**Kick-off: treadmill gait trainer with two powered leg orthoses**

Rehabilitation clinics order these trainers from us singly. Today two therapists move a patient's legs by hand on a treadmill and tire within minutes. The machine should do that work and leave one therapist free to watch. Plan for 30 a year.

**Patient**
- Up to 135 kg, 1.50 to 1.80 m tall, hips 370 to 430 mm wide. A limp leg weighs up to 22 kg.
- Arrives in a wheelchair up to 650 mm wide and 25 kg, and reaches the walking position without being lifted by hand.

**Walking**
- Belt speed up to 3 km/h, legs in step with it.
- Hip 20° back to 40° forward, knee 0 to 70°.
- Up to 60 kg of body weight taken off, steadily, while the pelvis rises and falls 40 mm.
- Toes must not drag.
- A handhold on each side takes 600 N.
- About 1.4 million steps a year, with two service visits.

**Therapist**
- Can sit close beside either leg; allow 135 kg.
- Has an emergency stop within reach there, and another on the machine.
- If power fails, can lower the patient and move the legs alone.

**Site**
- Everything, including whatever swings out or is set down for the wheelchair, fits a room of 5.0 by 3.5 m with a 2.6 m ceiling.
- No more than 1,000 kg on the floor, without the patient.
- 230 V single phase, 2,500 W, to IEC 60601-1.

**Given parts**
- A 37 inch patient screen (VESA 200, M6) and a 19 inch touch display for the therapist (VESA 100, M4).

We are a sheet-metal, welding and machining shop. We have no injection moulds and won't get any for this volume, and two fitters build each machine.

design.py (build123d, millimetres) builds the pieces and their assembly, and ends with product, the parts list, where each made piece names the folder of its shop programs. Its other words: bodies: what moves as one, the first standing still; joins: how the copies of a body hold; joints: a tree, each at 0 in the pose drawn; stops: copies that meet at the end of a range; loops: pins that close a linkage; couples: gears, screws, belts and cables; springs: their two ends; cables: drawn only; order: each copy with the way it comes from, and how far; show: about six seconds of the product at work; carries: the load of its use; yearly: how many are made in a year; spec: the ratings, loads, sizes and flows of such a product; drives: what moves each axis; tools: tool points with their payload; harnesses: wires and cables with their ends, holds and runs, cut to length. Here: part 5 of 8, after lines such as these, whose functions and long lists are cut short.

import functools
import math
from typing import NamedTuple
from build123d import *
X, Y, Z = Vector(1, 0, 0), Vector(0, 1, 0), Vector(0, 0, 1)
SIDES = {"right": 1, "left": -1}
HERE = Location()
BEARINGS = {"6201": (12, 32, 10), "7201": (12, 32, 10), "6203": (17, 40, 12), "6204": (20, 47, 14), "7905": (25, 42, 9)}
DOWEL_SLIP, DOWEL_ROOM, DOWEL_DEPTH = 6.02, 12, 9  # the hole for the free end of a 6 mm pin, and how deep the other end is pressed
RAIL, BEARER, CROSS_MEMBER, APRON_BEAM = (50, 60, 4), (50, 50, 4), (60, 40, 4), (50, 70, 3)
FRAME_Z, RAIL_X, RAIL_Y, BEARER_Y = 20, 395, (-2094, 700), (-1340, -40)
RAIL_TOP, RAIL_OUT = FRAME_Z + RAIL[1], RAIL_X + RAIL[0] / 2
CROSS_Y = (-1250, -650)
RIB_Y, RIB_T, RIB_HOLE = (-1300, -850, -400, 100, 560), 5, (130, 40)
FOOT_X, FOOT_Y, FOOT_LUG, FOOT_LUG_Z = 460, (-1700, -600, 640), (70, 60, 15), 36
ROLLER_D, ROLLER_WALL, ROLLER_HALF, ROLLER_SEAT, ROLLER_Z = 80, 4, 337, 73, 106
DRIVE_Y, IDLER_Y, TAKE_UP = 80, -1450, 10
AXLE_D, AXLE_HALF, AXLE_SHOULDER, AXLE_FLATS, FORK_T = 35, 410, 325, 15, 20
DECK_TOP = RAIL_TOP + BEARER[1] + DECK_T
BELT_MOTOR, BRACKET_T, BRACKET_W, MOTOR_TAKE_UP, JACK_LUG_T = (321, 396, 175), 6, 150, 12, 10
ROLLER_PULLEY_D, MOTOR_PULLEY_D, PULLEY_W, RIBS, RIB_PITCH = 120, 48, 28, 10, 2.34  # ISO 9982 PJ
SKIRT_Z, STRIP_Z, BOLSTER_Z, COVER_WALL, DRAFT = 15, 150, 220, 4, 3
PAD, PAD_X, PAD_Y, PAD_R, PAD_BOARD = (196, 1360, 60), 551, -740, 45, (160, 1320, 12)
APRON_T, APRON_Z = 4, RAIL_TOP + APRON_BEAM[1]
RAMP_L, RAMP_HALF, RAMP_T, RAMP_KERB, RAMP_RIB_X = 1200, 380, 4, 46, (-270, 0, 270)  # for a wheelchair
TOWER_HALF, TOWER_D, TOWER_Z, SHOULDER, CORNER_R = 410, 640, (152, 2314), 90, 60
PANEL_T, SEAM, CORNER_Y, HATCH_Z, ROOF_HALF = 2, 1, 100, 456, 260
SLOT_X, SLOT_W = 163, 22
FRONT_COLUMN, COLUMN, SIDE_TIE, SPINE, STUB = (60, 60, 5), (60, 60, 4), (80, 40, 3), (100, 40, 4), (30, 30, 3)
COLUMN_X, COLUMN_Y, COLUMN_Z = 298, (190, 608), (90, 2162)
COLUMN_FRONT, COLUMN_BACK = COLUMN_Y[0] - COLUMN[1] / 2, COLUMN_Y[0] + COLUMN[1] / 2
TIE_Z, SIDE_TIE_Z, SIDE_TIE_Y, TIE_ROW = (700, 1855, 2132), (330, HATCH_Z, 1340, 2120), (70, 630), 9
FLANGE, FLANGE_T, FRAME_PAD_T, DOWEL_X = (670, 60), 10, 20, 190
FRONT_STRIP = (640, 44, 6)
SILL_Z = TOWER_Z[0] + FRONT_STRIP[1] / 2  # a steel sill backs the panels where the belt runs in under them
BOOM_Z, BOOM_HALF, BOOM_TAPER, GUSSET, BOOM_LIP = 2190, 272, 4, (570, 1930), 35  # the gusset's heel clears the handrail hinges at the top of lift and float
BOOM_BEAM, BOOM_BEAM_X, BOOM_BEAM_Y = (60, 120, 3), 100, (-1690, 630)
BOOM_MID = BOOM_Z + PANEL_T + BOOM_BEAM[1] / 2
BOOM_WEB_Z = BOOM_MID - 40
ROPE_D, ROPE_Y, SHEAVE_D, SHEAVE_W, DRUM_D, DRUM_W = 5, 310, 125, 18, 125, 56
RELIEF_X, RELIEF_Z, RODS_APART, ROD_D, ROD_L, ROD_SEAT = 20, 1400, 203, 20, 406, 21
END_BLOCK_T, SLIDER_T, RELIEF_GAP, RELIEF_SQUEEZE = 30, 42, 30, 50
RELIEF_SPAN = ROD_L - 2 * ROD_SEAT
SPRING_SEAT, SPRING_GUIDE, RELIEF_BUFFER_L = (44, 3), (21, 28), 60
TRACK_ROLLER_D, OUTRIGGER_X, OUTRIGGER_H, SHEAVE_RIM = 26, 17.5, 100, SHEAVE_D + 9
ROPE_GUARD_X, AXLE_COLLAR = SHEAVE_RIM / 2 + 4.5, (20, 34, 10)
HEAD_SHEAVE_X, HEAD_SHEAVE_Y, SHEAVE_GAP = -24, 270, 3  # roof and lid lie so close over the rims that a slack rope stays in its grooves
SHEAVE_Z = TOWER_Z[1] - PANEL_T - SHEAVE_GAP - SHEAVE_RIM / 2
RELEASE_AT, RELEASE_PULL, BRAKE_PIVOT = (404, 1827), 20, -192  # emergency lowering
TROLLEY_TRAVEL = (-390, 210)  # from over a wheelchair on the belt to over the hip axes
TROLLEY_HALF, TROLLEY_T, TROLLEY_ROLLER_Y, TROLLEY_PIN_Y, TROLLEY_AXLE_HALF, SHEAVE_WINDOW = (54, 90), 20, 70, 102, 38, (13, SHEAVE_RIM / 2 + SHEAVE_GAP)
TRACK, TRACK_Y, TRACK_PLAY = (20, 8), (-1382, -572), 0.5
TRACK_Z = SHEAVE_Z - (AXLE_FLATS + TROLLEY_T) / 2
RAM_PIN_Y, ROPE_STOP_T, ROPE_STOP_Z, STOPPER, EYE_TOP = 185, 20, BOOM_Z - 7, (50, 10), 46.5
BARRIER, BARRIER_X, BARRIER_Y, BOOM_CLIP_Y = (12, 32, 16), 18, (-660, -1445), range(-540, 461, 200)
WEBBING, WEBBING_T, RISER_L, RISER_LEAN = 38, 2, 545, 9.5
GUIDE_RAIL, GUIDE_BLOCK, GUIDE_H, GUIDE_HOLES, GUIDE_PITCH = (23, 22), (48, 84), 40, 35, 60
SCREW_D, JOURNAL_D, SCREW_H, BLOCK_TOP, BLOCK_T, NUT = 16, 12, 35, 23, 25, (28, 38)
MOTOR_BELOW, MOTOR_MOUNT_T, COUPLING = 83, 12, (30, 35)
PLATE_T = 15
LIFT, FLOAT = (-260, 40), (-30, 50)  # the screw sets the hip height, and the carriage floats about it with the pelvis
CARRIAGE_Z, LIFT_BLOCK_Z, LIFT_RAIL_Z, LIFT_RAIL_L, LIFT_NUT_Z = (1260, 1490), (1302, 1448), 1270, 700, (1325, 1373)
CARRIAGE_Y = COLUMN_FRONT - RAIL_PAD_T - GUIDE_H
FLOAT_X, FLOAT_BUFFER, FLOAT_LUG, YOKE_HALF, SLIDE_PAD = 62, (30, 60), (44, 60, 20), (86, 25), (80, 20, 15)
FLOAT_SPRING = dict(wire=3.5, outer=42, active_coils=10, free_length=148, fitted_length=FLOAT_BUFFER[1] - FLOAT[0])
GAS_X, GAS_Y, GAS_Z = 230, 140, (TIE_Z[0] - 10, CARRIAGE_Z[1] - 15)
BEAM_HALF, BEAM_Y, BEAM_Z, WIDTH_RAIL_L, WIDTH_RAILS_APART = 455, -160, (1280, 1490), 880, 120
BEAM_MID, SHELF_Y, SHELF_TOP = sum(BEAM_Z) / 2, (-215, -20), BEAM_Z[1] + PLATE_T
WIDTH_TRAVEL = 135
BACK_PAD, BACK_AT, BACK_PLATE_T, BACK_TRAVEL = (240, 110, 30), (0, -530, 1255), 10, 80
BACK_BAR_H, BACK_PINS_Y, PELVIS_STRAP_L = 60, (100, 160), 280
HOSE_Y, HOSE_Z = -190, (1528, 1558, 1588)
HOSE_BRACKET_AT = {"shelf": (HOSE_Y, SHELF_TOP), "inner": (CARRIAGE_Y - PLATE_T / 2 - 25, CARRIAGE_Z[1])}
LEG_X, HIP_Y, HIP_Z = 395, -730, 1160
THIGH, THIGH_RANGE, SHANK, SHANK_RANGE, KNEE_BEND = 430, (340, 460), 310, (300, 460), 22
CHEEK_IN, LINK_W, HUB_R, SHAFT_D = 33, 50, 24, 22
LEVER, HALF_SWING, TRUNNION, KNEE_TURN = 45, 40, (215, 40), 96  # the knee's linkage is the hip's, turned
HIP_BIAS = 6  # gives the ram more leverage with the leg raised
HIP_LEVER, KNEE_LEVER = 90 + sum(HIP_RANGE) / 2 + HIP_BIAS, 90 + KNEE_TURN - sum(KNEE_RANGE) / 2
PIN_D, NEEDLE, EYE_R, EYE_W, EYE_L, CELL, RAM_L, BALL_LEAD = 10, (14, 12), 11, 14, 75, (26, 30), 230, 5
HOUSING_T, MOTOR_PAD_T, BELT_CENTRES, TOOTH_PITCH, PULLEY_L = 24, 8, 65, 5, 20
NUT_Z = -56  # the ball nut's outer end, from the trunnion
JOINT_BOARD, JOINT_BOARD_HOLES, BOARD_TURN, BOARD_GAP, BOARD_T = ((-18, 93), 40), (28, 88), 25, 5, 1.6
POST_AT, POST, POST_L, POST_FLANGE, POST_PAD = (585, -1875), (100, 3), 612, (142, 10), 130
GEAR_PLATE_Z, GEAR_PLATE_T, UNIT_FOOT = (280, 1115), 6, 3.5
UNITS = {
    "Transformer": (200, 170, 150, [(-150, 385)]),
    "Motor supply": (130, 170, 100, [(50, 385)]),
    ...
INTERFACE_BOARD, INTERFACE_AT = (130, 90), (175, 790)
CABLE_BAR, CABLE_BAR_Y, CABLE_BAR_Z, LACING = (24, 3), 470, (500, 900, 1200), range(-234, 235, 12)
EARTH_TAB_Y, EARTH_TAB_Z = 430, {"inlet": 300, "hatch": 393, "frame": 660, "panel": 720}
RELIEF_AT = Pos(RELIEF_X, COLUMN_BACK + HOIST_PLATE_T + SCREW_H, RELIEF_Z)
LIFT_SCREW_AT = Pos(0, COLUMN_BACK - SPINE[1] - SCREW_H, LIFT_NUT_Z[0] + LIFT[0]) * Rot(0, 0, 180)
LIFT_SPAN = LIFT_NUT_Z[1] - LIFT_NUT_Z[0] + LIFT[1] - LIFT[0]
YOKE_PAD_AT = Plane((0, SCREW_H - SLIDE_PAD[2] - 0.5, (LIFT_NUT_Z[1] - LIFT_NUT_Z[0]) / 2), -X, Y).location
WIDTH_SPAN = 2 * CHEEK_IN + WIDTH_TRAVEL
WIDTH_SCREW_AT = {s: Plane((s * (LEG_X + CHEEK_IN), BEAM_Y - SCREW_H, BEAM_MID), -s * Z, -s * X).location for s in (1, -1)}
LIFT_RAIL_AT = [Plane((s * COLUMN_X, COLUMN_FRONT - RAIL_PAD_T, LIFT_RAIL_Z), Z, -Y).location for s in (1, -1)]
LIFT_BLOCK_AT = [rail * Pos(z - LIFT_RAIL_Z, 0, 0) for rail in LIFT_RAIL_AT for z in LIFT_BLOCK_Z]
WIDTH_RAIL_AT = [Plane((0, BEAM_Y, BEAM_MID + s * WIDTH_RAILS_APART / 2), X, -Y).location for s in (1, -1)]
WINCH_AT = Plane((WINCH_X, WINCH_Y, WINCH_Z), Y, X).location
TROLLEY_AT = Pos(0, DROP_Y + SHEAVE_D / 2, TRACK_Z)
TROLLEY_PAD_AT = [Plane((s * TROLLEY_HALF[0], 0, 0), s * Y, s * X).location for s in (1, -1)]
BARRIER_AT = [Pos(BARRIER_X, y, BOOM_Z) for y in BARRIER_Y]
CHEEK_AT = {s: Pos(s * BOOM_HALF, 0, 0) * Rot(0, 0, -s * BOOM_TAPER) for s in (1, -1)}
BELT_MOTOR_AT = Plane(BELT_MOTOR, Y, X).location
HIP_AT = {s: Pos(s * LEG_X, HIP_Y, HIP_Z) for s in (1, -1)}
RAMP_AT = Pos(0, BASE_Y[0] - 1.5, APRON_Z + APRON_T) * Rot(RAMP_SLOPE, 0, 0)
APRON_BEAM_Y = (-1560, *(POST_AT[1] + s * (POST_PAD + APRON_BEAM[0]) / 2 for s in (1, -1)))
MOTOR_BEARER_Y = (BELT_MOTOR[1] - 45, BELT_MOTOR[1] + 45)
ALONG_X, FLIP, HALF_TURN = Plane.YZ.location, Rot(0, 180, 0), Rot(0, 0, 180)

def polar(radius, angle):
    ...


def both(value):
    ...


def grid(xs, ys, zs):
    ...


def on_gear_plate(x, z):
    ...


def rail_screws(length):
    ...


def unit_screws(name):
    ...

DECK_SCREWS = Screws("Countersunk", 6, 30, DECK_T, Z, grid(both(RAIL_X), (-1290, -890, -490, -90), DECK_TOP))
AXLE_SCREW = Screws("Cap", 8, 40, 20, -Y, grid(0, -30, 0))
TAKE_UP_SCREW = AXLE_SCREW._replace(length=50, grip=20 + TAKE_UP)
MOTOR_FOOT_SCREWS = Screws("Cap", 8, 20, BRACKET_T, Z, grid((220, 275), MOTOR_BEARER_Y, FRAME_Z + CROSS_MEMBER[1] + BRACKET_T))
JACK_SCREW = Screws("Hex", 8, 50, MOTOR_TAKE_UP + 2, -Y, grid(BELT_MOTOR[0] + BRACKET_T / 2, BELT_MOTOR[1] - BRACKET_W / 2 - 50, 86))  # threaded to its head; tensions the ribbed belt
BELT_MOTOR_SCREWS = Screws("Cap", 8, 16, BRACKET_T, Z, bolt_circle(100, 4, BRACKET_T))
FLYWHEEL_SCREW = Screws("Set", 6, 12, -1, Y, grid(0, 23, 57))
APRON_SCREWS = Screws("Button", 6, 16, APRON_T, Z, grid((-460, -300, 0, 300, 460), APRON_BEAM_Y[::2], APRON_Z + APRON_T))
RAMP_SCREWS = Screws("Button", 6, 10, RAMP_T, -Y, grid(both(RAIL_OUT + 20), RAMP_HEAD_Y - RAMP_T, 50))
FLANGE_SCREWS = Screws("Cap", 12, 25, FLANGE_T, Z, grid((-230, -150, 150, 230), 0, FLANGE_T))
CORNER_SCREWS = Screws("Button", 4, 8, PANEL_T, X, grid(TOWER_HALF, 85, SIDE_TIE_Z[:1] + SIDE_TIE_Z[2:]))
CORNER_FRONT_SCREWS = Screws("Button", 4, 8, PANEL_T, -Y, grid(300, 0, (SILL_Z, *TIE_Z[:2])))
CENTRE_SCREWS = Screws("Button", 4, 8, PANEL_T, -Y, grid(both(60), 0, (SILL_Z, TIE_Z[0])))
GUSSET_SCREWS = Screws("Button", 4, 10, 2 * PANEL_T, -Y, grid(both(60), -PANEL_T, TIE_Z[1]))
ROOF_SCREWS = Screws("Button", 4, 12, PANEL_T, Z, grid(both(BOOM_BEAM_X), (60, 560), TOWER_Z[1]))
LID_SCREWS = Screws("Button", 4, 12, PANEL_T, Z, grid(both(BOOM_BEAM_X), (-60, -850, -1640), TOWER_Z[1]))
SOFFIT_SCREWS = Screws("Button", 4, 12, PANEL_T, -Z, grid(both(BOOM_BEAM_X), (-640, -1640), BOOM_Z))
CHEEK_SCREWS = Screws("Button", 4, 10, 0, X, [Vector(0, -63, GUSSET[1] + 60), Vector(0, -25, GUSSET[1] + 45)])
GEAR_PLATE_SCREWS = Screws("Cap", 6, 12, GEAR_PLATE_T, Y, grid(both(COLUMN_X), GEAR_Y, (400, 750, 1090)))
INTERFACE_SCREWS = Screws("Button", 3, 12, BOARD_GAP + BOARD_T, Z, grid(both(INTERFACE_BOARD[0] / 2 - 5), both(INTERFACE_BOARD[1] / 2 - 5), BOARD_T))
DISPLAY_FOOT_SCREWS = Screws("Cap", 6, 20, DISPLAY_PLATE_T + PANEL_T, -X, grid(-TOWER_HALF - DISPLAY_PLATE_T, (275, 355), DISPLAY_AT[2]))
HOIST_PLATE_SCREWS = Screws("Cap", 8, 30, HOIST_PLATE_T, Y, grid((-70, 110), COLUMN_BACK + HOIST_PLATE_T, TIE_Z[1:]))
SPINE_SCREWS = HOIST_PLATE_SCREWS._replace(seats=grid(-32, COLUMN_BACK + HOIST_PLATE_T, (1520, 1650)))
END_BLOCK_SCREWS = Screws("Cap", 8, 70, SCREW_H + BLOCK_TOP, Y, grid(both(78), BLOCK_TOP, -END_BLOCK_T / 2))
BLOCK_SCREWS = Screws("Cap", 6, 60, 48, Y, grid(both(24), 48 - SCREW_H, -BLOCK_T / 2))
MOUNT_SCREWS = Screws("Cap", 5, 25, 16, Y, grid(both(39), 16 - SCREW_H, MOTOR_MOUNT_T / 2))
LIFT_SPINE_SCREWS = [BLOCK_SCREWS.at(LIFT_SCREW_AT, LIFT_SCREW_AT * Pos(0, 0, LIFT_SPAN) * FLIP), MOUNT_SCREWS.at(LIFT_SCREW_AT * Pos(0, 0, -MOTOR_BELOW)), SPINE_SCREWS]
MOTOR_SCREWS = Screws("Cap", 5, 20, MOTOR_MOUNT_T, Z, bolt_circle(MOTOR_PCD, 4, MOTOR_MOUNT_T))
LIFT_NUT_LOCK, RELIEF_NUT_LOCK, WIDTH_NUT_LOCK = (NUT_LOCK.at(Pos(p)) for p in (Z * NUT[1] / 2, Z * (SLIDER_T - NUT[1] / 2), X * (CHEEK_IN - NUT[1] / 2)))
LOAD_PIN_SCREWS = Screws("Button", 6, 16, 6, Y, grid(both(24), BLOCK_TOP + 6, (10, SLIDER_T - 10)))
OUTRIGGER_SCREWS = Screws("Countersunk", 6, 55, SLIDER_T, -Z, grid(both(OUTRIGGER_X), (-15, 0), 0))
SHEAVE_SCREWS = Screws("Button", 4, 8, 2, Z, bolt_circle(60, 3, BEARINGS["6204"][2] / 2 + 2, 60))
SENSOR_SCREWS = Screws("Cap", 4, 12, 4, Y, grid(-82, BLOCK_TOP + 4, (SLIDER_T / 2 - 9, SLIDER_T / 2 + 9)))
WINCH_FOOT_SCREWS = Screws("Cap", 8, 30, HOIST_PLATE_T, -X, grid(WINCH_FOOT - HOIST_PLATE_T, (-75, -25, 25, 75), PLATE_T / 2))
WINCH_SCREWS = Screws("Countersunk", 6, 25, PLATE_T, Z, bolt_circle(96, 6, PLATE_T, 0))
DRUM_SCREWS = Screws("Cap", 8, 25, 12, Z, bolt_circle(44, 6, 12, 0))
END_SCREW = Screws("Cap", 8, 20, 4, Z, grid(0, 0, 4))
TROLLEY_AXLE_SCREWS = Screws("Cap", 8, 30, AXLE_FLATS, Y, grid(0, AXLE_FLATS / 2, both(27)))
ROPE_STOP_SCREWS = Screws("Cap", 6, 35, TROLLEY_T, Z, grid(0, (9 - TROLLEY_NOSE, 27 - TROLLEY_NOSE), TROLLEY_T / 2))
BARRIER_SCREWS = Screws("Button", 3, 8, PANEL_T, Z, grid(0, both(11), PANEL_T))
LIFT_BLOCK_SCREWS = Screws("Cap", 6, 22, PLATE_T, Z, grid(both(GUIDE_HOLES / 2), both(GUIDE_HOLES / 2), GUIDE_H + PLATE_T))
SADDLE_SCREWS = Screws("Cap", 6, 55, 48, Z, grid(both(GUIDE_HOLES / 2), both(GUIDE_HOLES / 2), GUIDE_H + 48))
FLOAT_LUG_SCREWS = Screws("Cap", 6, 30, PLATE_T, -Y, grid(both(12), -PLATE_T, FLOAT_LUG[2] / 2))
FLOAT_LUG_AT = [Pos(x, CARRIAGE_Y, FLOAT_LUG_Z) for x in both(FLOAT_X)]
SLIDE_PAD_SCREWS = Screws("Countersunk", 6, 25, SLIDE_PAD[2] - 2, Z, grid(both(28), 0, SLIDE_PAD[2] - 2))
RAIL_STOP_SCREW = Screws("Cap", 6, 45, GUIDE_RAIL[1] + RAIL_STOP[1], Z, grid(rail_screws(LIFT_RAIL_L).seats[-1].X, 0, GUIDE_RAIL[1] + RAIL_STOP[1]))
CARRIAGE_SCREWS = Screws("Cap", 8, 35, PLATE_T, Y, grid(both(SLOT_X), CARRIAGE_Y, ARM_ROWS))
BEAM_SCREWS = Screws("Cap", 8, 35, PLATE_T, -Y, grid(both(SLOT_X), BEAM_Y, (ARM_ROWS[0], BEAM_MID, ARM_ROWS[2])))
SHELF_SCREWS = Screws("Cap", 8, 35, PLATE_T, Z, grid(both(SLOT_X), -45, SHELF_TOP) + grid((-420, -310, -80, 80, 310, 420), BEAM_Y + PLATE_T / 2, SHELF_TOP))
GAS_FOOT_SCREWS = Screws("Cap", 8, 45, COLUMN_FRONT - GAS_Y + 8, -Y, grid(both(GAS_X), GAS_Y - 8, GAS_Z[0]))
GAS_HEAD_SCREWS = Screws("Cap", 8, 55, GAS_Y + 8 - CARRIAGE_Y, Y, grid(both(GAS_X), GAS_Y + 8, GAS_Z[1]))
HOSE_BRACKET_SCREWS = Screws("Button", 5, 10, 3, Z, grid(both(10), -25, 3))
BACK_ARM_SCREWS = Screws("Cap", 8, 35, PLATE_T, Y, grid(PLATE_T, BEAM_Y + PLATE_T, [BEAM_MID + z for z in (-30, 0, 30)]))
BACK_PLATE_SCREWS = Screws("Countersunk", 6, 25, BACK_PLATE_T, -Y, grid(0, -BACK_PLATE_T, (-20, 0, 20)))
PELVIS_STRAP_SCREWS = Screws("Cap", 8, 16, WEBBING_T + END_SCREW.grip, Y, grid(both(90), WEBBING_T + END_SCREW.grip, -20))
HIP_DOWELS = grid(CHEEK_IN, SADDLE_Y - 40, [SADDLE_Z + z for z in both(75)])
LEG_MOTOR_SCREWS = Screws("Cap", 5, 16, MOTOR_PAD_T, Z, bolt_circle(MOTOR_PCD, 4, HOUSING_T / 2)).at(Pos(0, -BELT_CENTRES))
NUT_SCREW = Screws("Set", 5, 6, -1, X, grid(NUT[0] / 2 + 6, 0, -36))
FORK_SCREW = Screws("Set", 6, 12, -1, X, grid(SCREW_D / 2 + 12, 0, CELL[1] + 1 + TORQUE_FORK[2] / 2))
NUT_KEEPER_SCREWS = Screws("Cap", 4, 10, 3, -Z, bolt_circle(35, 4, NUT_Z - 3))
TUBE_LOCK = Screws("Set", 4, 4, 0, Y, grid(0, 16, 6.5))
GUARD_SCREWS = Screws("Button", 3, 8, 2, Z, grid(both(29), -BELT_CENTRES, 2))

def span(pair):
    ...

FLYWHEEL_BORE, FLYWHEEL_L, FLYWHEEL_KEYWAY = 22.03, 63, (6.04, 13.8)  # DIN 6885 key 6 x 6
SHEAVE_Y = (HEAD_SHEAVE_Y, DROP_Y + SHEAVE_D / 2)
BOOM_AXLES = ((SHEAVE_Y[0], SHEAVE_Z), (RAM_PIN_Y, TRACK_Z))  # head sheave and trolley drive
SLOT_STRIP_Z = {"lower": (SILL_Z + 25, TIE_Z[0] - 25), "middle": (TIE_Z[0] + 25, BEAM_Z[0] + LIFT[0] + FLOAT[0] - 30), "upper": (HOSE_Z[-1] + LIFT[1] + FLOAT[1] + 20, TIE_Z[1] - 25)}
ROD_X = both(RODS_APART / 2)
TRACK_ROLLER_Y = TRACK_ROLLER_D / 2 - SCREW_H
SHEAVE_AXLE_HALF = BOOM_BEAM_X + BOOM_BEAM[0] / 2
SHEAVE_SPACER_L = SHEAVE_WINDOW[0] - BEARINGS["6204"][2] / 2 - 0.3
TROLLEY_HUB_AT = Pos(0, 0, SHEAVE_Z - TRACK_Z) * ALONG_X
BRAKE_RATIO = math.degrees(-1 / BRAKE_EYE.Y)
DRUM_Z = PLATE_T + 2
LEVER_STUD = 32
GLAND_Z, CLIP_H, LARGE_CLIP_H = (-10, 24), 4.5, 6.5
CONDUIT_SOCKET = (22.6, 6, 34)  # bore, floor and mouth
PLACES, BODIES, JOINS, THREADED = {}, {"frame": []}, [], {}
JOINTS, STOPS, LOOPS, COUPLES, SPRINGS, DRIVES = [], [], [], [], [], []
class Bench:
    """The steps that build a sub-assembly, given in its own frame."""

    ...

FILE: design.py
def stop(joint, limits, *pairs):
    STOPS.extend({"joint": joint, "at": at, "between": list(pair)} for at, pair in zip(limits, pairs * 2))


def drive(joint, by, rated, peak, speed, brake=False):
    DRIVES.append({"joint": joint, "by": list(by), "rated": rated, "peak": peak, "speed": speed, "brake": brake})


def facing(point, way):
    """A frame at a point with z along a level direction and y up."""
    return Plane(Vector(point), Z.cross(way), way).location


def fit_gland(bench, place, wall, piece="Cable gland"):
    way, grip = Plane(place).z_dir, sum(CONDUIT_SOCKET[1:] if piece == "Conduit fitting" else GLAND_Z) / 2
    gland = bench.put(piece, place, way, 20)
    bench.put("Gland nut", place * Pos(0, 0, -wall - 5), -way, 14)
    return {"by": gland, "at": bench.on(place).point(0, 0, grip), "along": bench.way(way)}


def fit_clip(bench, host, large=False):
    """The cable runs through it along the bench's y."""
    clip = bench.put("Large cable clip" if large else "Cable clip", HERE, Z, 10, glue=host)
    return {"by": clip, "at": bench.point(0, 0, LARGE_CLIP_H if large else CLIP_H), "along": bench.way(Y)}


def fit_rivet_nuts(bench, screws, piece, along):
    """Each is set in the nearest copy of a tube that runs along that way."""
    nuts = []
    for mouth in (point - screws.out * screws.grip for point in screws.seats):
        away = [(mouth - place.position).cross(along).length for place in PLACES[piece]]
        nuts.append(bench.copy(f"Rivet nut M{screws.d}", Plane(mouth, z_dir=screws.out).location, crimp=f"{piece}-{away.index(min(away)) + 1}"))
    bench.step(nuts, screws.out, 16)


FITTED = {}  # what the wiring refers to


def fit_earth_tab(bench, name, host, point, way, metal="steel"):
    tab = bench.on(facing(point, way))
    FITTED[f"{name} earth"] = (tab.put(f"Earth tab {metal}", HERE, Z, 20, weld=host), tab)


def fit_hose_brackets(lift, which):
    """Two glands for each leg, and one for the stop on its handrail."""
    y, foot = HOSE_BRACKET_AT[which]
    for name, s in SIDES.items():
        place = Pos(s * SLOT_X, y, foot) * HALF_TURN
        lift.put(f"Hose bracket {which}", place, Z)
        lift.screw(HOSE_BRACKET_SCREWS.at(place))
        pieces = 2 * ["Conduit fitting" if which == "shelf" else "Cable gland"] + ["Small gland"]
        FITTED[f"{name} {which} glands"] = [fit_gland(lift, facing((s * SLOT_X, y - 3, z), -Y), 3, piece) for z, piece in zip(HOSE_Z, pieces)]


def build_base(shop):
    frame = shop.aside("base frame")
    first = frame.put("Side rail", Pos(RAIL_X, RAIL_Y[1], FRAME_Z + RAIL[1] / 2))
    low = FRAME_Z + CROSS_MEMBER[1] / 2
    members = frame.each("Cross member", [Pos(0, y, low) for y in COLUMN_Y + CROSS_Y], -X, weld=first)
    members += frame.each("Motor bearer", [Pos(0, y, low) for y in MOTOR_BEARER_Y], -X, weld=first)
    rails = [first, frame.put("Side rail", Pos(-RAIL_X, RAIL_Y[1], FRAME_Z + RAIL[1] / 2), -X, weld=members)]
    pads = [frame.put("Frame pad", Pos(0, y, RAIL_TOP), Z, weld=member) for y, member in zip(COLUMN_Y, members)]
    for s, rail in zip((1, -1), rails):
        frame.put("Deck bearer", Pos(s * RAIL_X, BEARER_Y[1], RAIL_TOP + BEARER[1] / 2), Z, weld=rail)
        frame.each("Axle fork", [Pos(s * RAIL_X, y, ROLLER_Z) for y in (DRIVE_Y, IDLER_Y - TAKE_UP)], Z, weld=rail)
        frame.each("Foot lug", [Pos(s * FOOT_X, y, FOOT_LUG_Z) * Rot(0, 0, 90 - 90 * s) for y in FOOT_Y], s * X, weld=rail)
        ribs = frame.each("Seat rib", [Pos(s * RAIL_OUT, y, 0) * Rot(0, 0, 90 - 90 * s) for y in RIB_Y], s * X, weld=rail)
        frame.put("Seat plate", Pos(s * PAD_X, 0, BOLSTER_Z - COVER_WALL), Z, weld=ribs)
    beams = frame.each("Apron beam", [Pos(0, y, APRON_Z - APRON_BEAM[1] / 2) for y in APRON_BEAM_Y], Z, weld=rails)
    frame.put("Post pad", Pos(*POST_AT, APRON_Z), Z, weld=beams[1:])
    frame.put("Jack lug", HERE, -X, weld=first)
    frame.put("Front plate", Pos(0, RAIL_Y[0], SKIRT_Z), -Y, weld=rails)
    for screws, piece, along in ((DECK_SCREWS, "Deck bearer", Y), (MOTOR_FOOT_SCREWS, "Motor bearer", X), (APRON_SCREWS, "Apron beam", X)):
        fit_rivet_nuts(frame, screws, piece, along)
    shop.take(frame)
    feet = grid(both(FOOT_X), FOOT_Y, 0)
    shop.each("Levelling foot", [Pos(p) for p in feet], -Z)
    for p in feet:
        shop.put("Foot nut", Pos(p + Z * (FOOT_LUG_Z + FOOT_LUG[2])), Z, 40)
    for y, pad in zip(COLUMN_Y, pads):
        shop.put("Dowel 10x20", Pos(DOWEL_X, y, RAIL_TOP - 12), Z, press=pad)


def build_treadmill(shop):
    """Deck and rollers go through the endless belts on the bench, and are craned into the frame as one."""
    cassette, tubes = shop.aside("belt cassette"), []
    cassette.put("Deck", Pos(0, 0, DECK_TOP))
    belt = cassette.put("Walking belt", Pos(0, DRIVE_Y, ROLLER_Z) * ALONG_X, X, 2 * AXLE_HALF)
    for name, y in (("drive roller", DRIVE_Y), ("idler", IDLER_Y)):
        roller = shop.aside(name, Pos(0, y, ROLLER_Z) * ALONG_X, name)
        tubes.append(roller.put("Roller tube"))
        axle = roller.put("Roller axle", HERE, Z, 800, "frame")
        for turn, piece in ((HERE, "Roller pulley" if y == DRIVE_Y else "Roller hub"), (FLIP, "Roller hub")):
            end = roller.on(turn)
            hub = end.put(piece, Pos(0, 0, ROLLER_HALF), Z, 120, press=tubes[-1])
            end.bearing("6204", Pos(0, 0, AXLE_SHOULDER), Z, ("frame", axle), (name, hub))
        cassette.take(roller, X, 2 * AXLE_HALF)
        shop.joint("belt" if y == DRIVE_Y else name, "hinge", name, (0, y, ROLLER_Z), -X)
    ribbed = cassette.put("Ribbed belt", Pos(ROLLER_HALF + 2 + PULLEY_W / 2, DRIVE_Y, ROLLER_Z) * ALONG_X, X, 80)
    shop.take(cassette, path=[[0, 39, 0], [0, 0, 200]])
    shop.screw(AXLE_SCREW.at(*(Pos(x, DRIVE_Y, ROLLER_Z) for x in both(RAIL_X))))
    shop.screw(TAKE_UP_SCREW.at(*(Pos(x, IDLER_Y - TAKE_UP, ROLLER_Z) for x in both(RAIL_X))), 150)
    shop.screw(DECK_SCREWS)
    COUPLES.append({"follows": "idler", "drive": "belt", "between": tubes[::-1], "belt": belt})

    shop.put("Motor bracket", Pos(BELT_MOTOR), Z)
    shop.screw(MOTOR_FOOT_SCREWS)
    bay = shop.on(BELT_MOTOR_AT)
    motor = bay.step([bay.copy("Belt motor"), bay.copy("Belt motor shaft", body="belt motor")], -Z, 100)
    bay.screw(BELT_MOTOR_SCREWS)
    wheel = bay.on(Pos(0, 0, ROLLER_HALF + 2 - BELT_MOTOR[0]), "belt motor")
    flywheel = wheel.put("Flywheel", HERE, Z, FLYWHEEL_L + 1)
    wheel.screw(FLYWHEEL_SCREW)
    shop.screw(JACK_SCREW, 40)
    shop.joint("belt motor", "hinge", "belt motor", BELT_MOTOR, -X)
    COUPLES.append({"follows": "belt motor", "drive": "belt", "between": [flywheel, "Roller pulley-1"], "belt": ribbed})
    drive("belt", motor, 33, 70, 1400, True)  # what ten ribs pass; the motor gives 42


def build_ramp(shop):
    ramp = shop.aside("ramp")
    head = ramp.put("Ramp head")
    ribs = ramp.each("Ramp rib", [Pos(x, 0, 0) for x in RAMP_RIB_X], -Y, weld=head)
    ramp.put("Ramp tread", RAMP_AT, Z, weld=ribs)
    shop.take(ramp, -Y)
    shop.screw(RAMP_SCREWS)

def build_tower(shop):
    frame = shop.aside("tower frame")
    first = frame.put("Front column", Pos(COLUMN_X, COLUMN_Y[0], COLUMN_Z[0]))
    ties = frame.each("Cross tie", [Pos(0, COLUMN_Y[0], z) for z in TIE_Z], -X, weld=first)
    fronts = [first, frame.put("Front column", Pos(-COLUMN_X, COLUMN_Y[0], COLUMN_Z[0]), -X, weld=ties)]
    frame.put("Lift spine", Pos(0, COLUMN_BACK - SPINE[1] / 2, TIE_Z[0] + COLUMN[1] / 2), Y, weld=ties[:2])
    for place, column in zip(LIFT_RAIL_AT, fronts):
        frame.put("Rail pad", place, -Y, weld=column)
    rears = []
    for s, column in zip((1, -1), fronts):
        x = s * (TOWER_HALF - PANEL_T - SIDE_TIE[0] / 2)
        sides = frame.each("Side tie", [Pos(x, SIDE_TIE_Y[1], z) * Rot(0, 90 - 90 * s, 0) for z in SIDE_TIE_Z], s * X, weld=column)
        rears.append(frame.put("Rear column", Pos(s * COLUMN_X, COLUMN_Y[1], COLUMN_Z[0]), -s * X, weld=sides))
    ties.append(frame.put("Cross tie", Pos(0, COLUMN_Y[1], TIE_Z[2]), Y, 80, weld=rears))
    frame.each("Cable bar", [Pos(0, 0, z) for z in CABLE_BAR_Z], Y, 180, weld=rears)
    pads = []
    for y, columns, tie in zip(COLUMN_Y, (fronts, rears), ties[2:]):
        frame.put("Frame flange", Pos(0, y, RAIL_TOP), -Z, weld=columns)
        pads.append(frame.put("Frame pad", Pos(0, y, COLUMN_Z[1] + FRAME_PAD_T), Z, weld=columns + [tie]))
    for z, tie in zip(TIE_Z[:2], ties):
        stubs = frame.each("Panel stub", [Pos(x, COLUMN_FRONT, z) for x in both(110)], -Y, weld=tie)
        frame.put("Front strip", Pos(0, PANEL_T, z), -Y, weld=stubs)
    stubs = [frame.put("Panel stub", Pos(s * COLUMN_X, COLUMN_FRONT, SILL_Z), -Y, weld=column) for s, column in zip((1, -1), fronts)]
    sill = frame.put("Sill tube", Pos(0, PANEL_T + FRONT_STRIP[2] + STUB[0] / 2, SILL_Z), -Y, weld=stubs)
    frame.put("Front strip", Pos(0, PANEL_T, SILL_Z), -Y, weld=stubs + [sill])
    stud = frame.on(facing((COLUMN[0] / 2 - COLUMN_X, COLUMN_Y[1], EARTH_TAB_Z["inlet"]), X))
    FITTED["inlet earth"] = (stud.put("Earth stud", HERE, Z, 30, weld=rears[1]), stud)
    fit_earth_tab(frame, "frame", rears[1], (COLUMN[0] / 2 - COLUMN_X, COLUMN_Y[1], EARTH_TAB_Z["frame"]), X)
    for screws in (GAS_FOOT_SCREWS, HOIST_PLATE_SCREWS):
        fit_rivet_nuts(frame, screws, "Cross tie", X)
    for screws in LIFT_SPINE_SCREWS:
        fit_rivet_nuts(frame, screws, "Lift spine", Z)
    fit_rivet_nuts(frame, DISPLAY_FOOT_SCREWS, "Side tie", Y)
    shop.take(frame, Z, 200)
    shop.screw_singly(FLANGE_SCREWS.at(*(Pos(0, y, RAIL_TOP) for y in COLUMN_Y)), 180)
    for y, pad in zip(COLUMN_Y, pads):
        shop.put("Dowel 10x20", Pos(DOWEL_X, y, COLUMN_Z[1] + FRAME_PAD_T - 12), Z, press=pad)


def fit_screw_motor(bench, piece, body, screw):
    """Coupling, mount and motor under a screw whose first block stands at the bench's origin."""
    coupling = bench.put("Coupling", Pos(0, 0, 14 - MOTOR_BELOW), -Z, 30, body, clamp=screw)
    unit = bench.aside(f"{body} motor", Pos(0, 0, -MOTOR_BELOW))
    unit.put("Motor mount")
    motor = unit.step([unit.copy(piece, Rot(0, 0, 90)), unit.copy(piece + " shaft", body=body, clamp=coupling)], -Z, 40)
    unit.screw(MOTOR_SCREWS)
    bench.take(unit, path=[bench.way(Z * -20), bench.way(Y * 120), bench.way(Z * 60)])
    bench.screw(MOUNT_SCREWS.at(Pos(0, 0, -MOTOR_BELOW)))
    bench.joint(body, "hinge", body, (0, 0, 0), Z)
    FITTED[piece] = unit.on(Rot(0, 0, 90))
    return motor


def fit_screw_block(bench, piece, body, screw, number):
    """A bearing on the journal below the bench's origin, and the block that takes it."""
    rings = bench.bearing(number, Pos(0, 0, -BEARINGS[number][2]), -Z, (body, screw), (bench.body, None))
    return bench.put(piece, HERE, -Z, 70, press=rings[1])


def build_lift(shop):
    lift, rail = shop.on(body="carriage"), rail_screws(LIFT_RAIL_L)
    shop.each("Lift rail", LIFT_RAIL_AT, -Y, 30)
    shop.screw(rail._replace(seats=rail.seats[:-1]).at(*LIFT_RAIL_AT))
    runners = [lift.each("Guide block", LIFT_BLOCK_AT[k::2], Z, 370) for k in (0, 1)]
    rail_ends = [place * Pos(rail.seats[-1].X, 0, GUIDE_RAIL[1]) for place in LIFT_RAIL_AT]
    collars = shop.each("Rail stop", rail_ends, -Y, 20)
    shop.screw(RAIL_STOP_SCREW.at(*LIFT_RAIL_AT))
    cushions = [shop.put("Rail buffer", place, -Y, 25, glue=collar) for place, collar in zip(rail_ends, collars)]  # polyurethane adhesive
    unit = shop.aside("lift screw unit", LIFT_SCREW_AT)
    yoke = unit.on(Pos(0, 0, -LIFT[0]) * HALF_TURN, "lift")
    screw, nut = unit.step([unit.copy("Lift screw", body="lift screw"), yoke.copy("Lift nut")])
    housing = yoke.put("Lift nut block", HERE, Z, 120)
    yoke.screw(LIFT_NUT_LOCK.at(HALF_TURN))
    yoke.put("Slide pad", YOKE_PAD_AT, Y, 20)  # runs on the spine, and keeps the yoke from turning
    yoke.screw(SLIDE_PAD_SCREWS.at(YOKE_PAD_AT))
    seats = [Pos(x, 0, span(LIFT_NUT_Z)) for x in both(FLOAT_X)]
    buffers = yoke.each("Float buffer", seats, Z, 25)
    springs = yoke.each("Float spring", seats, Z, 70)
    ends = (HERE, Pos(0, 0, LIFT_SPAN) * FLIP)
    blocks = [fit_screw_block(unit.on(end), "Screw block", "lift screw", screw, "7201") for end in ends]
    shop.take(unit, -Y)
    shop.screw(BLOCK_SCREWS.at(*(LIFT_SCREW_AT * end for end in ends)))
    motor = fit_screw_motor(shop.on(LIFT_SCREW_AT), "Lift motor", "lift screw", screw)
    carriage = lift.aside("carriage")
    carriage.put("Carriage plate")
    carriage.each("Float lug", FLOAT_LUG_AT, Y)
    carriage.screw(FLOAT_LUG_SCREWS.at(*FLOAT_LUG_AT))
    carriage.each("Carriage arm", [Pos(x, 0, BEAM_MID) for x in both(SLOT_X)], -Y)
    carriage.screw(CARRIAGE_SCREWS)
    lift.take(carriage, -Y, 80)
    lift.screw(LIFT_BLOCK_SCREWS.at(*LIFT_BLOCK_AT))
    for x in both(GAS_X):
        shop.step([shop.copy("Gas spring", Pos(x, GAS_Y, GAS_Z[0])), lift.copy("Gas spring rod", Pos(x, GAS_Y, GAS_Z[1]))], path=[[0, 0, 50], [0, 150, 0]])
    shop.screw_singly(GAS_FOOT_SCREWS)
    lift.screw(GAS_HEAD_SCREWS)
    fit_hose_brackets(lift, "inner")
    FITTED["spine clip"] = fit_clip(shop.on(facing((-SPINE[0] / 2, COLUMN_BACK - SPINE[1] / 2, GEAR_PLATE_Z[1] - 50), -X)), "Lift spine-1", True)
    shop.joint("lift", "slide", "lift", LIFT_SCREW_AT.position, Z, LIFT)
    stop("lift", LIFT, *((housing, end) for end in blocks))
    COUPLES.append({"follows": "lift screw", "drive": "lift", "ratio": -360 / 2, "between": [screw, nut], "unit": True})
    drive("lift", motor, 3000, 5000, 20, True)
    # The gas springs carry three quarters of the carriage, the float springs the rest. If a leg lands, the yoke runs on down alone.
    # So the upper stop is on the rails, a whole float above the lift's highest setting: the carriage meets it only with the lift right up.
    shop.on(body="lift").joint("pelvis float", "slide", "carriage", (0, CARRIAGE_Y, sum(CARRIAGE_Z) / 2), Z, FLOAT, after={"lift": LIFT[1]})
    stop("pelvis float", FLOAT, ("Float lug-1", buffers[0]), (runners[1][0], cushions[0]))
    SPRINGS.extend({"copy": spring, "from": ["lift", yoke.point(place.position)], "to": ["carriage", yoke.on(place).point(0, 0, FLOAT_SPRING["fitted_length"])]} for spring, place in zip(springs, seats))


def build_sheave(hub, name):
    """A sheave with its bearing shut in, to be slid on the axle at the bench's origin."""
    wheel = hub.aside(name, body=name)
    wheel.bearing("6204", Pos(0, 0, -7), Z, (hub.body, None), (name, wheel.put("Sheave")))
    wheel.put("Sheave keeper", HERE, Z, 10)
    wheel.screw(SHEAVE_SCREWS)
    hub.joint(name, "hinge", name, (0, 0, 0), Z)
    return wheel


def fit_track_roller(stud, name):
    stud.step([stud.copy("Track roller stud"), stud.copy("Track roller", Pos(0, 0, 0.6), name)], Z, 25)
    stud.put("Track roller nut", Pos(0, 0, -PLATE_T) * FLIP, -Z, 10)
    stud.joint(name, "hinge", name, (0, 0, 6), Z)


def build_sheave_slider(bench):
    group = bench.aside("sheave slider")
    slider = group.put("Sheave slider")
    for name, s in SIDES.items():
        arm = group.aside(f"{name} outrigger", Pos(s * OUTRIGGER_X, 0, SLIDER_T))
        arm.put("Outrigger")
        fit_track_roller(arm.on(facing((s * PLATE_T / 2, TRACK_ROLLER_Y, OUTRIGGER_H), s * X)), f"{name} track roller")
        group.take(arm, Z, 20)
    group.screw(OUTRIGGER_SCREWS)
    group.each("Dowel 6x40", [facing((x, BLOCK_TOP - 12, SLIDER_T / 2), Y) for x in both(ROPE_GUARD_X)], Y, 20, press=slider)  # they keep a slack rope in its groove
    bench.take(group, -Z, 240)
    return slider


def build_hoist(shop):
    plate = shop.aside("hoist plate")
    plate.put("Hoist plate", RELIEF_AT)
    winch = plate.on(WINCH_AT)
    winch.put("Winch bracket", HERE, X)
    winch.screw(WINCH_FOOT_SCREWS)
    shop.take(plate, Y, 100)
    shop.screw(HOIST_PLATE_SCREWS)
    shop.screw(SPINE_SCREWS)
    winch = shop.on(WINCH_AT)
    gear = winch.step([winch.copy("Winch gear motor"), winch.copy("Winch flange", body="drum"), winch.copy("Winch brake lever", body="brake lever")], -Z, 40)[:2]
    winch.screw(WINCH_SCREWS)
    drum = winch.on(Pos(0, 0, DRUM_Z), "drum")
    drum.put("Drum", HERE, Z, 30)
    drum.screw(DRUM_SCREWS)
    # The drum has no end of its own: it takes back what the relief sheave and the trolley let out, until the stopper breaks the light barrier.
    winch.joint("winch", "hinge", "drum", (0, 0, 0), Z)
    winch.joint("brake lever", "hinge", "brake lever", (0, 0, BRAKE_PIVOT), X, (0, round(RELEASE_PULL * BRAKE_RATIO, 2)))
    drive("winch", gear, 102, 180, 50, True)

    unit = shop.aside("relief unit", RELIEF_AT)
    low, high = Pos(0, 0, RELIEF_GAP), Pos(0, 0, RELIEF_SPAN - RELIEF_GAP - SLIDER_T)
    screw, nut = unit.step([unit.copy("Relief screw", body="relief screw"), unit.copy("Relief nut", high * Pos(0, 0, SLIDER_T - NUT[1]), "spring slider")])
    upper = unit.put("Spring slider", high, -Z, 450, "spring slider")
    unit.on(high, "spring slider").screw(RELIEF_NUT_LOCK)
    unit.on(high, "spring slider").each("Linear bush", [Pos(x, 0, 0) for x in ROD_X], Z, glue=upper)
    unit.each("Guide rod", [Pos(x, 0, -ROD_SEAT) for x in ROD_X], Z, 420)
    sheave_side = unit.on(low, "sheave slider")
    washers = unit.on(high, "spring slider").each("Spring seat", [Pos(x, 0, -SPRING_SEAT[1]) for x in ROD_X], -Z, 340)
    seats = [Pos(x, 0, SLIDER_T + SPRING_SEAT[1]) for x in ROD_X]
    springs = sheave_side.each("Relief spring", seats, -Z, 340)
    guides = sheave_side.each("Spring guide", [place * Pos(0, 0, RELIEF_BUFFER_L) for place in seats], -Z, 300)
    for x, guide, buffer in zip(ROD_X, guides, sheave_side.each("Relief buffer", seats, -Z, 300)):
        JOINS.append([guide, buffer, "rests"])
        sheave_side.put("Spring seat", Pos(x, 0, SLIDER_T), -Z, 120, glue=buffer)
    lower = build_sheave_slider(sheave_side)
    sheave_side.each("Linear bush", [Pos(x, 0, 0) for x in ROD_X], -Z, 110, glue=lower)
    ends = (HERE, Pos(0, 0, RELIEF_SPAN) * FLIP)
    blocks = [fit_screw_block(unit.on(end), "Relief end block", "relief screw", screw, "7201") for end in ends]
    sheave_side.put("Load pin", HERE, Y)
    sheave_side.screw(LOAD_PIN_SCREWS)
    hub = sheave_side.on(facing((0, ROPE_Y - RELIEF_AT.position.Y, SLIDER_T / 2), Y))
    hub.take(build_sheave(hub, "moving sheave"), Z, 30)
    hub.put("Load pin nut", Pos(0, 0, 7), Z, 15)
    unit.step([sheave_side.copy("Spring sensor"), unit.copy("Spring sensor rod", high, "spring slider")], Y)
    sheave_side.screw(SENSOR_SCREWS)
    unit.on(high, "spring slider").screw(SENSOR_SCREWS)
    shop.take(unit, Y, 100)
    relief = shop.on(RELIEF_AT)
    relief.screw(END_BLOCK_SCREWS.at(*ends))
    motor = fit_screw_motor(relief, "Relief motor", "relief screw", screw)
    relief.joint("relief", "slide", "spring slider", high.position, Z, (-RELIEF_SQUEEZE, RELIEF_GAP))
    # For a full lift the driven slider parks against the upper block, and the spring guides carry the patient; the buffers under them cushion a fall.
    stroke = (-RELIEF_GAP, RELIEF_SQUEEZE + RELIEF_GAP)
    relief.joint("relief springs", "slide", "sheave slider", low.position, Z, stroke, after={"relief": RELIEF_GAP}, holds_by="load")
    stop("relief", (-RELIEF_SQUEEZE, RELIEF_GAP), (washers[0], guides[0]), (upper, blocks[1]))
    stop("relief springs", stroke, (lower, blocks[0]), (guides[0], washers[0]))
    SPRINGS.extend({"copy": spring, "from": ["sheave slider", sheave_side.point(x, 0, SLIDER_T + SPRING_SEAT[1])], "to": ["spring slider", unit.on(high).point(x, 0, -SPRING_SEAT[1])]} for spring, x in zip(springs, ROD_X))
    COUPLES.append({"follows": "relief screw", "drive": "relief", "ratio": -360 / BALL_LEAD, "between": [screw, nut], "unit": True})
    drive("relief", motor, 1400, 3000, 250, True)
    FITTED["sheave slider"] = sheave_side


def build_electrics(shop):
    plate = shop.aside("electrical plate")
    plate.put("Electrical plate")
    for name, (*_, spots) in UNITS.items():
        places = [on_gear_plate(*spot) for spot in spots]
        plate.each(name, places, Y)
        plate.screw(unit_screws(name).at(*places))
    board = plate.on(on_gear_plate(*INTERFACE_AT) * Pos(0, 0, BOARD_GAP))
    board.each("Board spacer", [Pos(p.X, p.Y, -BOARD_GAP) for p in INTERFACE_SCREWS.seats], Z)
    board.put("Interface board", HERE, Z)
    board.screw(INTERFACE_SCREWS)
    shop.take(plate, path=[[0, 40, 0], [0, 0, 200], [900, 0, 0]])
    shop.screw_singly(GEAR_PLATE_SCREWS)


def build_front_panels(shop):
    centre = shop.aside("centre panel")
    panel = centre.put("Centre panel")
    for which, zs in SLOT_STRIP_Z.items():
        centre.each(f"Slot strip {which}", [Pos(x, PANEL_T, zs[0]) for x in both(SLOT_X)], Y, glue=panel)
    shop.take(centre, -Y, 200)
    shop.screw(CENTRE_SCREWS)
    for name, s in SIDES.items():
        shop.put(f"Corner panel {name}", HERE, -Y, 110)
        shop.screw(CORNER_SCREWS.sided(s))
        shop.screw(CORNER_FRONT_SCREWS.sided(s))


def build_trolley(shop):
    """The trolley and its drive, which run into the tracks from the boom's nose."""
    trolley = shop.aside("trolley", TROLLEY_AT, "trolley")
    frame = trolley.put("Trolley frame")
    for (name, s), pad in zip(SIDES.items(), TROLLEY_PAD_AT):
        for end, y in zip(("front", "rear"), both(TROLLEY_ROLLER_Y)):
            fit_track_roller(trolley.on(facing((s * TROLLEY_HALF[0], y, 0), s * X)), f"{name} {end} trolley roller")
        trolley.put("Slide pad", pad, s * X, 20)
        trolley.screw(SLIDE_PAD_SCREWS.at(pad))
    trolley.put("Rope stop", HERE, -Z, 20)
    trolley.screw(ROPE_STOP_SCREWS)
    hub = trolley.on(TROLLEY_HUB_AT)
    wheel = build_sheave(hub, "drop sheave").on(body="trolley")
    wheel.put("Trolley axle", HERE, Z)
    for end in (HERE, FLIP):
        wheel.on(end).put("Sheave spacer", Pos(0, 0, 7), Z, 40)
    trolley.take(wheel, Z, 80)
    hub.screw(TROLLEY_AXLE_SCREWS)
    ram = trolley.step([shop.copy("Trolley drive", Pos(0, RAM_PIN_Y, TRACK_Z)), trolley.copy("Trolley drive rod", Pos(0, TROLLEY_PIN_Y, 0))], Y, 40)
    trolley.put("Dowel 10x40", Pos(-20, TROLLEY_PIN_Y, 0) * ALONG_X, X, 45, press=frame)
    shop.take(trolley, path=[[0, TRACK_Y[0] - SHEAVE_Y[1] - TROLLEY_HALF[1] - 3, 0], [0, 0, 150]])
    shop.joint("trolley", "slide", "trolley", TROLLEY_AT.position, Y, TROLLEY_TRAVEL)
    stop("trolley", TROLLEY_TRAVEL, ram)
    drive("trolley", ram, 2500, 3500, 20, True)


def build_boom(shop):
    boom = shop.aside("boom")
    first = boom.put("Boom beam", Pos(BOOM_BEAM_X, 0, BOOM_MID))
    seats = [Pos(0, y, COLUMN_Z[1] + FRAME_PAD_T) for y in COLUMN_Y]
    flanges = boom.each("Frame flange", seats, -Z, weld=first)
    beams = [first, boom.put("Boom beam", Pos(-BOOM_BEAM_X, 0, BOOM_MID), Z, weld=flanges)]
    for (name, s), beam in zip(SIDES.items(), beams):
        web = boom.put("Boom web", Pos(s * SHEAVE_AXLE_HALF, 0, BOOM_WEB_Z) * Rot(0, 90 - 90 * s, 0), s * X, weld=beam)
        boom.put(f"Boom cheek {name}", CHEEK_AT[s], s * X, weld=web)
        fit_rivet_nuts(boom, CHEEK_SCREWS.sided(s).at(CHEEK_AT[s]), f"Boom cheek {name}", Y)
        boom.screw(CHEEK_SCREWS.sided(s).at(CHEEK_AT[s]))
        heights = (TRACK_Z - TRACK_ROLLER_D / 2 - TRACK[1], TRACK_Z + TRACK_ROLLER_D / 2 + TRACK_PLAY)
        boom.each("Trolley track", [Pos(s * (BOOM_BEAM_X - (BOOM_BEAM[0] + TRACK[0]) / 2), 0, z) for z in heights], -s * X, 30, weld=beam)  # welded on their far sides, over a spacer bar
    for screws in (ROOF_SCREWS, LID_SCREWS, SOFFIT_SCREWS):
        fit_rivet_nuts(boom, screws, "Boom beam", Y)
    shop.take(boom, Z, 30)
    shop.screw(FLANGE_SCREWS.at(*seats))
    wall = lambda s, y, z: shop.on(facing((s * (BOOM_BEAM_X - BOOM_BEAM[0] / 2), y, z), -s * X) * Rot(0, 0, 90))
    FITTED["boom clips"] = [fit_clip(wall(-1, y, BOOM_Z + 15), beams[1]) for y in BOOM_CLIP_Y]
    FITTED["trolley clips"] = [[fit_clip(wall(1, y, SHEAVE_Z + z), first) for y in BOOM_CLIP_Y[-2:]] for z in (44, 24)]
    build_trolley(shop)
    head, anchor = (shop.on(Pos(0, y, z) * ALONG_X) for y, z in BOOM_AXLES)
    wheel = build_sheave(head.on(Pos(0, 0, HEAD_SHEAVE_X)), "head sheave")
    for end in (HERE, FLIP):
        wheel.on(end, "frame").put("Sheave spacer", Pos(0, 0, 7), Z)
    shop.take(wheel, Z, 120)
    for hub, middle, half in ((head, HEAD_SHEAVE_X, 7 + SHEAVE_SPACER_L), (anchor, 0, EYE_W / 2)):
        collars = hub.each("Axle collar", [Pos(0, 0, middle) * end * Pos(0, 0, half) for end in (HERE, FLIP)], Y, 120)
        hub.put("Sheave axle", HERE, Z, 2 * SHEAVE_AXLE_HALF, clamp=collars)
        for end in (HERE, FLIP):
            cap = hub.on(end * Pos(0, 0, SHEAVE_AXLE_HALF))
            cap.put("End washer", HERE, Y, 120)
            cap.screw(END_SCREW)
    soffit = shop.aside("soffit")
    sheet = soffit.put("Boom soffit")
    soffit.put("Slot liner", Pos(0, 0, BOOM_Z + PANEL_T), Z, glue=sheet)
    for piece, place in zip(("Hoist limit switch", "Hoist limit reflector"), BARRIER_AT):
        soffit.put(piece, place, -Z, 15)
        soffit.screw(BARRIER_SCREWS.at(place))
    FITTED["boom clips"].insert(0, fit_clip(soffit.on(BARRIER_AT[0] * Pos(6, 50, PANEL_T)), sheet))
    shop.take(soffit, -Z, 30)
    shop.screw(SOFFIT_SCREWS)
    shop.screw(GUSSET_SCREWS)


def build_back_rest(lift):
    unit = lift.aside("back rest", Pos(BACK_AT))
    arm = unit.put("Back rest arm")
    pins = unit.each("Dowel 10x22", [facing((PLATE_T + 2, y, 0), -X) for y in BACK_PINS_Y], -X, 20, press=arm)
    rest = unit.on(body="back rest")
    slide = rest.put("Back rest slide", HERE, -X, 30)
    clamp = unit.on(facing((-PLATE_T / 2, sum(BACK_PINS_Y) / 2, 0), -X))
    washer = clamp.put("End washer", HERE, Z, 10)
    clamp.put("Clamp lever", Pos(0, 0, END_SCREW.grip - LEVER_STUD), Z, 35)
    plate = rest.put("Back rest plate", HERE, -Y, 20)
    rest.screw(BACK_PLATE_SCREWS)
    eyes = [Vector(p.X, 0, p.Z) for p in PELVIS_STRAP_SCREWS.seats]
    straps = rest.each("Pelvis strap", [Pos(eye) for eye in eyes], Y, 20)
    rest.each("End washer", [facing(eye + Y * WEBBING_T, Y) for eye in eyes], Y, 10)
    rest.screw(PELVIS_STRAP_SCREWS)
    rest.put("Front buckle", facing(eyes[0] + Vector(0, 5 * WEBBING_T, -70), Y) * Rot(0, 0, 90), Y, 20, sew=straps[0])  # the other strap is threaded through it
    rest.put("Back pad", facing((0, -BACK_PLATE_T, 0), -Y), -Y, 20, glue=plate)
    lift.take(unit, -Y)
    lift.screw(BACK_ARM_SCREWS)
    unit.joint("back rest", "slide", "back rest", (0, sum(BACK_PINS_Y) / 2, 0), -Y, (0, BACK_TRAVEL), holds_by=[washer, slide])
    stop("back rest", (0, BACK_TRAVEL), *((pin, slide) for pin in pins))


def build_beam(lift):
    beam = lift.aside("cross beam")
    beam.put("Cross beam", Pos(0, BEAM_Y, BEAM_MID))
    beam.each("Width rail", WIDTH_RAIL_AT, -Y)
    beam.screw(rail_screws(WIDTH_RAIL_L).at(*WIDTH_RAIL_AT))
    build_back_rest(beam)
    lift.take(beam, -Y)
    lift.screw(BEAM_SCREWS)
    for name, s in SIDES.items():
        arm, spindle = f"{name} arm", f"{name} width screw"
        runners = [rail * Pos(s * LEG_X, 0, 0) for rail in WIDTH_RAIL_AT]
        lift.on(body=arm).each("Guide block", runners, s * X, 100)
        unit = lift.aside(f"{name} saddle", WIDTH_SCREW_AT[s])
        screw, nut = unit.step([unit.copy("Width screw", body=spindle), unit.copy("Width nut", body=arm)])
        saddle_at = WIDTH_SCREW_AT[s].inverse() * Pos(s * LEG_X, BEAM_Y - SCREW_H, BEAM_MID) * Rot(0, 90 - 90 * s, 0)
        saddle = unit.put("Saddle", saddle_at, Z, 240, arm)
        unit.on(saddle_at, arm).screw(WIDTH_NUT_LOCK)
        fit_dowels(unit.on(WIDTH_SCREW_AT[s].inverse() * HIP_AT[s], arm), HIP_DOWELS, saddle)
        ends = (HERE, Pos(0, 0, WIDTH_SPAN) * FLIP)
        blocks = [fit_screw_block(unit.on(end), "Screw block", spindle, screw, "6201") for end in ends]
        unit.put("Handwheel", Pos(0, 0, -BLOCK_T - 3) * FLIP, -Z, 40, spindle, clamp=screw)
        lift.take(unit, -Y, 80)
        lift.screw(BLOCK_SCREWS.at(*(WIDTH_SCREW_AT[s] * end for end in ends)))
        lift.on(body=arm).screw(SADDLE_SCREWS.at(*runners))
        lift.joint(f"{name} width", "slide", arm, (s * LEG_X, BEAM_Y - SCREW_H, BEAM_MID), -s * X, (0, WIDTH_TRAVEL))
        unit.joint(spindle, "hinge", spindle, (0, 0, 0), Z)
        stop(f"{name} width", (0, WIDTH_TRAVEL), *((saddle, end) for end in blocks))
        COUPLES.append({"follows": spindle, "drive": f"{name} width", "ratio": -360 / 4, "between": [screw, nut], "unit": True})
    lift.put("Beam shelf", Pos(0, 0, SHELF_TOP), Z)
    lift.screw(SHELF_SCREWS)
    fit_hose_brackets(lift, "shelf")

def build_actuator(parent, name, kind, link, child):
    """The link that a joint moves, pinned to its actuator; parent's origin is on the joint's axis."""
    turn, lever = (0, HIP_LEVER) if kind == "hip" else (KNEE_TURN, KNEE_LEVER + KNEE_BEND)
    trunnion, eye = (Rot(turn, 0, 0) * Pos(0, *TRUNNION)).position, Vector(0, *polar(LEVER, lever))
    across = -X if kind == "hip" else X
    housing_body, nut_body, rotor_body, ram_body = (f"{name} {part}" for part in ("actuator", "nut", "rotor", "ram"))
    unit = parent.aside(f"{name} drive", Plane(trunnion, across, trunnion - eye).location, housing_body)
    half, spinning = HOUSING_T / 2, unit.on(body=nut_body)
    housing = unit.put("Nut housing")
    for s in (1, -1):
        unit.put("Dowel 10x22", facing((s * (CHEEK_IN - 10), 0, 0), s * X), s * X, 20, press=housing)
    # The sleeve is pressed into the nut's bearing while the other seat is empty: a tube through it backs the inner ring.
    # The pulley's bearing follows under a flat dolly on both its rings, with sleeve and housing on a stepped anvil.
    seated = Pos(0, 0, half - BEARINGS["7905"][2])
    inner, _ = unit.on(FLIP).bearing("7905", seated, Z, (nut_body, None), (housing_body, housing))
    sleeve = spinning.put("Nut sleeve", HERE, -Z, 70, press=inner)
    unit.bearing("7905", seated, Z, (nut_body, sleeve), (housing_body, housing))
    wheel = spinning.put(f"Nut pulley {kind}", Pos(0, 0, half), Z, 40, press=sleeve)
    spinning.put("Guide tube", Pos(0, 0, half + PULLEY_L), Z, 20)
    spinning.screw(TUBE_LOCK.at(Pos(0, 0, half + PULLEY_L)))
    ram = unit.on(Pos(0, 0, -(trunnion - eye).length), ram_body)
    nut, screw = unit.step([spinning.copy("Ball nut", Pos(0, 0, NUT_Z)), ram.copy("Ball screw", Pos(0, 0, EYE_L + CELL[1]))], -Z, 110)
    spinning.put("Nut keeper", HERE, -Z, 90)
    spinning.screw(NUT_KEEPER_SCREWS)
    spinning.screw(NUT_SCREW)
    flange = unit.on(Pos(0, -BELT_CENTRES, half - MOTOR_PAD_T))
    motor = flange.step([flange.copy("Leg motor"), flange.copy("Leg motor shaft", body=rotor_body)], -Z, 50)
    unit.screw(LEG_MOTOR_SCREWS)
    pinion = flange.put(f"Motor pulley {kind}", Pos(0, 0, MOTOR_PAD_T), Z, 30, rotor_body, clamp=motor[1])
    belt = unit.wind(f"Toothed belt {kind}", Pos(0, 0, half + 12.5))  # endless: it goes on with the motor's pulley
    unit.put(f"Belt guard {kind}", Pos(0, 0, half), Z, 70)
    unit.screw(GUARD_SCREWS.at(Pos(0, 0, half)))
    cell_frame = ram.on(Pos(0, 0, EYE_L) * Rot(0, 0, -90 if kind == "hip" else 0))
    bridge = cell_frame.aside(f"{name} load cell", Rot(0, 0, 90))
    bridge.put("Torque fork", glue=screw)
    cell = bridge.step([cell_frame.copy("Load cell")], path=[bridge.way(Z * -10), bridge.way(Y * -40)])[0]  # both studs in threadlocker
    cell_frame.take(bridge, -Z, 20)
    rod_eye = ram.put("Rod eye", HERE, -Z, 30)
    for angle in both(90):
        cell_frame.screw(FORK_SCREW.at(Rot(0, 0, angle)))
    ram.put("Needle bearing", ALONG_X * Pos(0, 0, -NEEDLE[1] / 2), X, 20, press=rod_eye)
    moving = Bench(unit.name, child.frame, child.body, unit.steps)
    head = moving.put(link, HERE, -Z, 50)
    moving.put("Dowel 10x80", Pos(-40, *polar(LEVER, HIP_LEVER if kind == "hip" else KNEE_LEVER)) * ALONG_X, X, 90, press=head)
    shaft = moving.put("Joint shaft", ALONG_X, X, 90, press=head)
    # At mid-range the limit magnet points along the board, between its two Hall sensors.
    target = moving.on(ALONG_X * Pos(0, 0, CHEEK_IN + BEARINGS["6203"][2]) * Rot(0, 0, (HIP_LEVER - HIP_BIAS if kind == "hip" else KNEE_LEVER) - 90 + BOARD_TURN))

    parent.joint(f"{name} trunnion", "hinge", housing_body, trunnion, X)
    unit.joint(f"{name} ram", "slide", ram_body, (0, 0, NUT_Z), Z)
    unit.joint(f"{name} nut", "hinge", nut_body, (0, 0, 0), Z)
    flange.joint(f"{name} rotor", "hinge", rotor_body, (0, 0, 0), Z)
    LOOPS.append({"between": [ram_body, child.body], "at": parent.point(eye), "axis": [1, 0, 0]})
    COUPLES.append({"follows": f"{name} nut", "drive": f"{name} ram", "ratio": -360 / BALL_LEAD, "between": [nut, screw], "unit": True})
    COUPLES.append({"follows": f"{name} rotor", "drive": f"{name} nut", "between": [pinion, wheel], "belt": belt})
    # The hip's ram pushes 2.8 kN without pause: 104 N m with the leg raised, 91 fully back, up to 126 between; the knee's gives 47 to 63
    drive(name, motor, *((100, 150, 150) if kind == "hip" else (45, 100, 300)))
    FITTED[name] = {"motor": motor[0], "flange": flange, "cell": cell, "cell_frame": cell_frame, "joint": parent, "shaft": shaft, "target": target}
    return unit


def plate_with_bearings(bench, piece, s, turn, name):
    """Both bearings are pressed into the plate on the bench."""
    group = bench.aside(f"{name} plate {'AB'[s < 0]}")
    plate = group.put(f"{piece} {'AB'[s < 0]}")
    inner, _ = group.bearing("6203", facing((s * CHEEK_IN, 0, 0), s * X), -s * X, (FITTED[name]["target"].body, None), (bench.body, plate))
    JOINS.append([inner, FITTED[name]["shaft"], "glue"])
    group.put("Needle bearing", Rot(turn, 0, 0) * facing((s * CHEEK_IN, *TRUNNION), s * X), -s * X, 20, press=plate)
    return group, plate


def fit_dowels(bench, points, host):
    """Pins on both faces of the piece between two joint plates, which bring their bores in line."""
    for s in SIDES.values():
        bench.each("Dowel 6x20", [facing((s * (p.X - DOWEL_DEPTH), p.Y, p.Z), s * X) for p in points], s * X, 15, press=host)
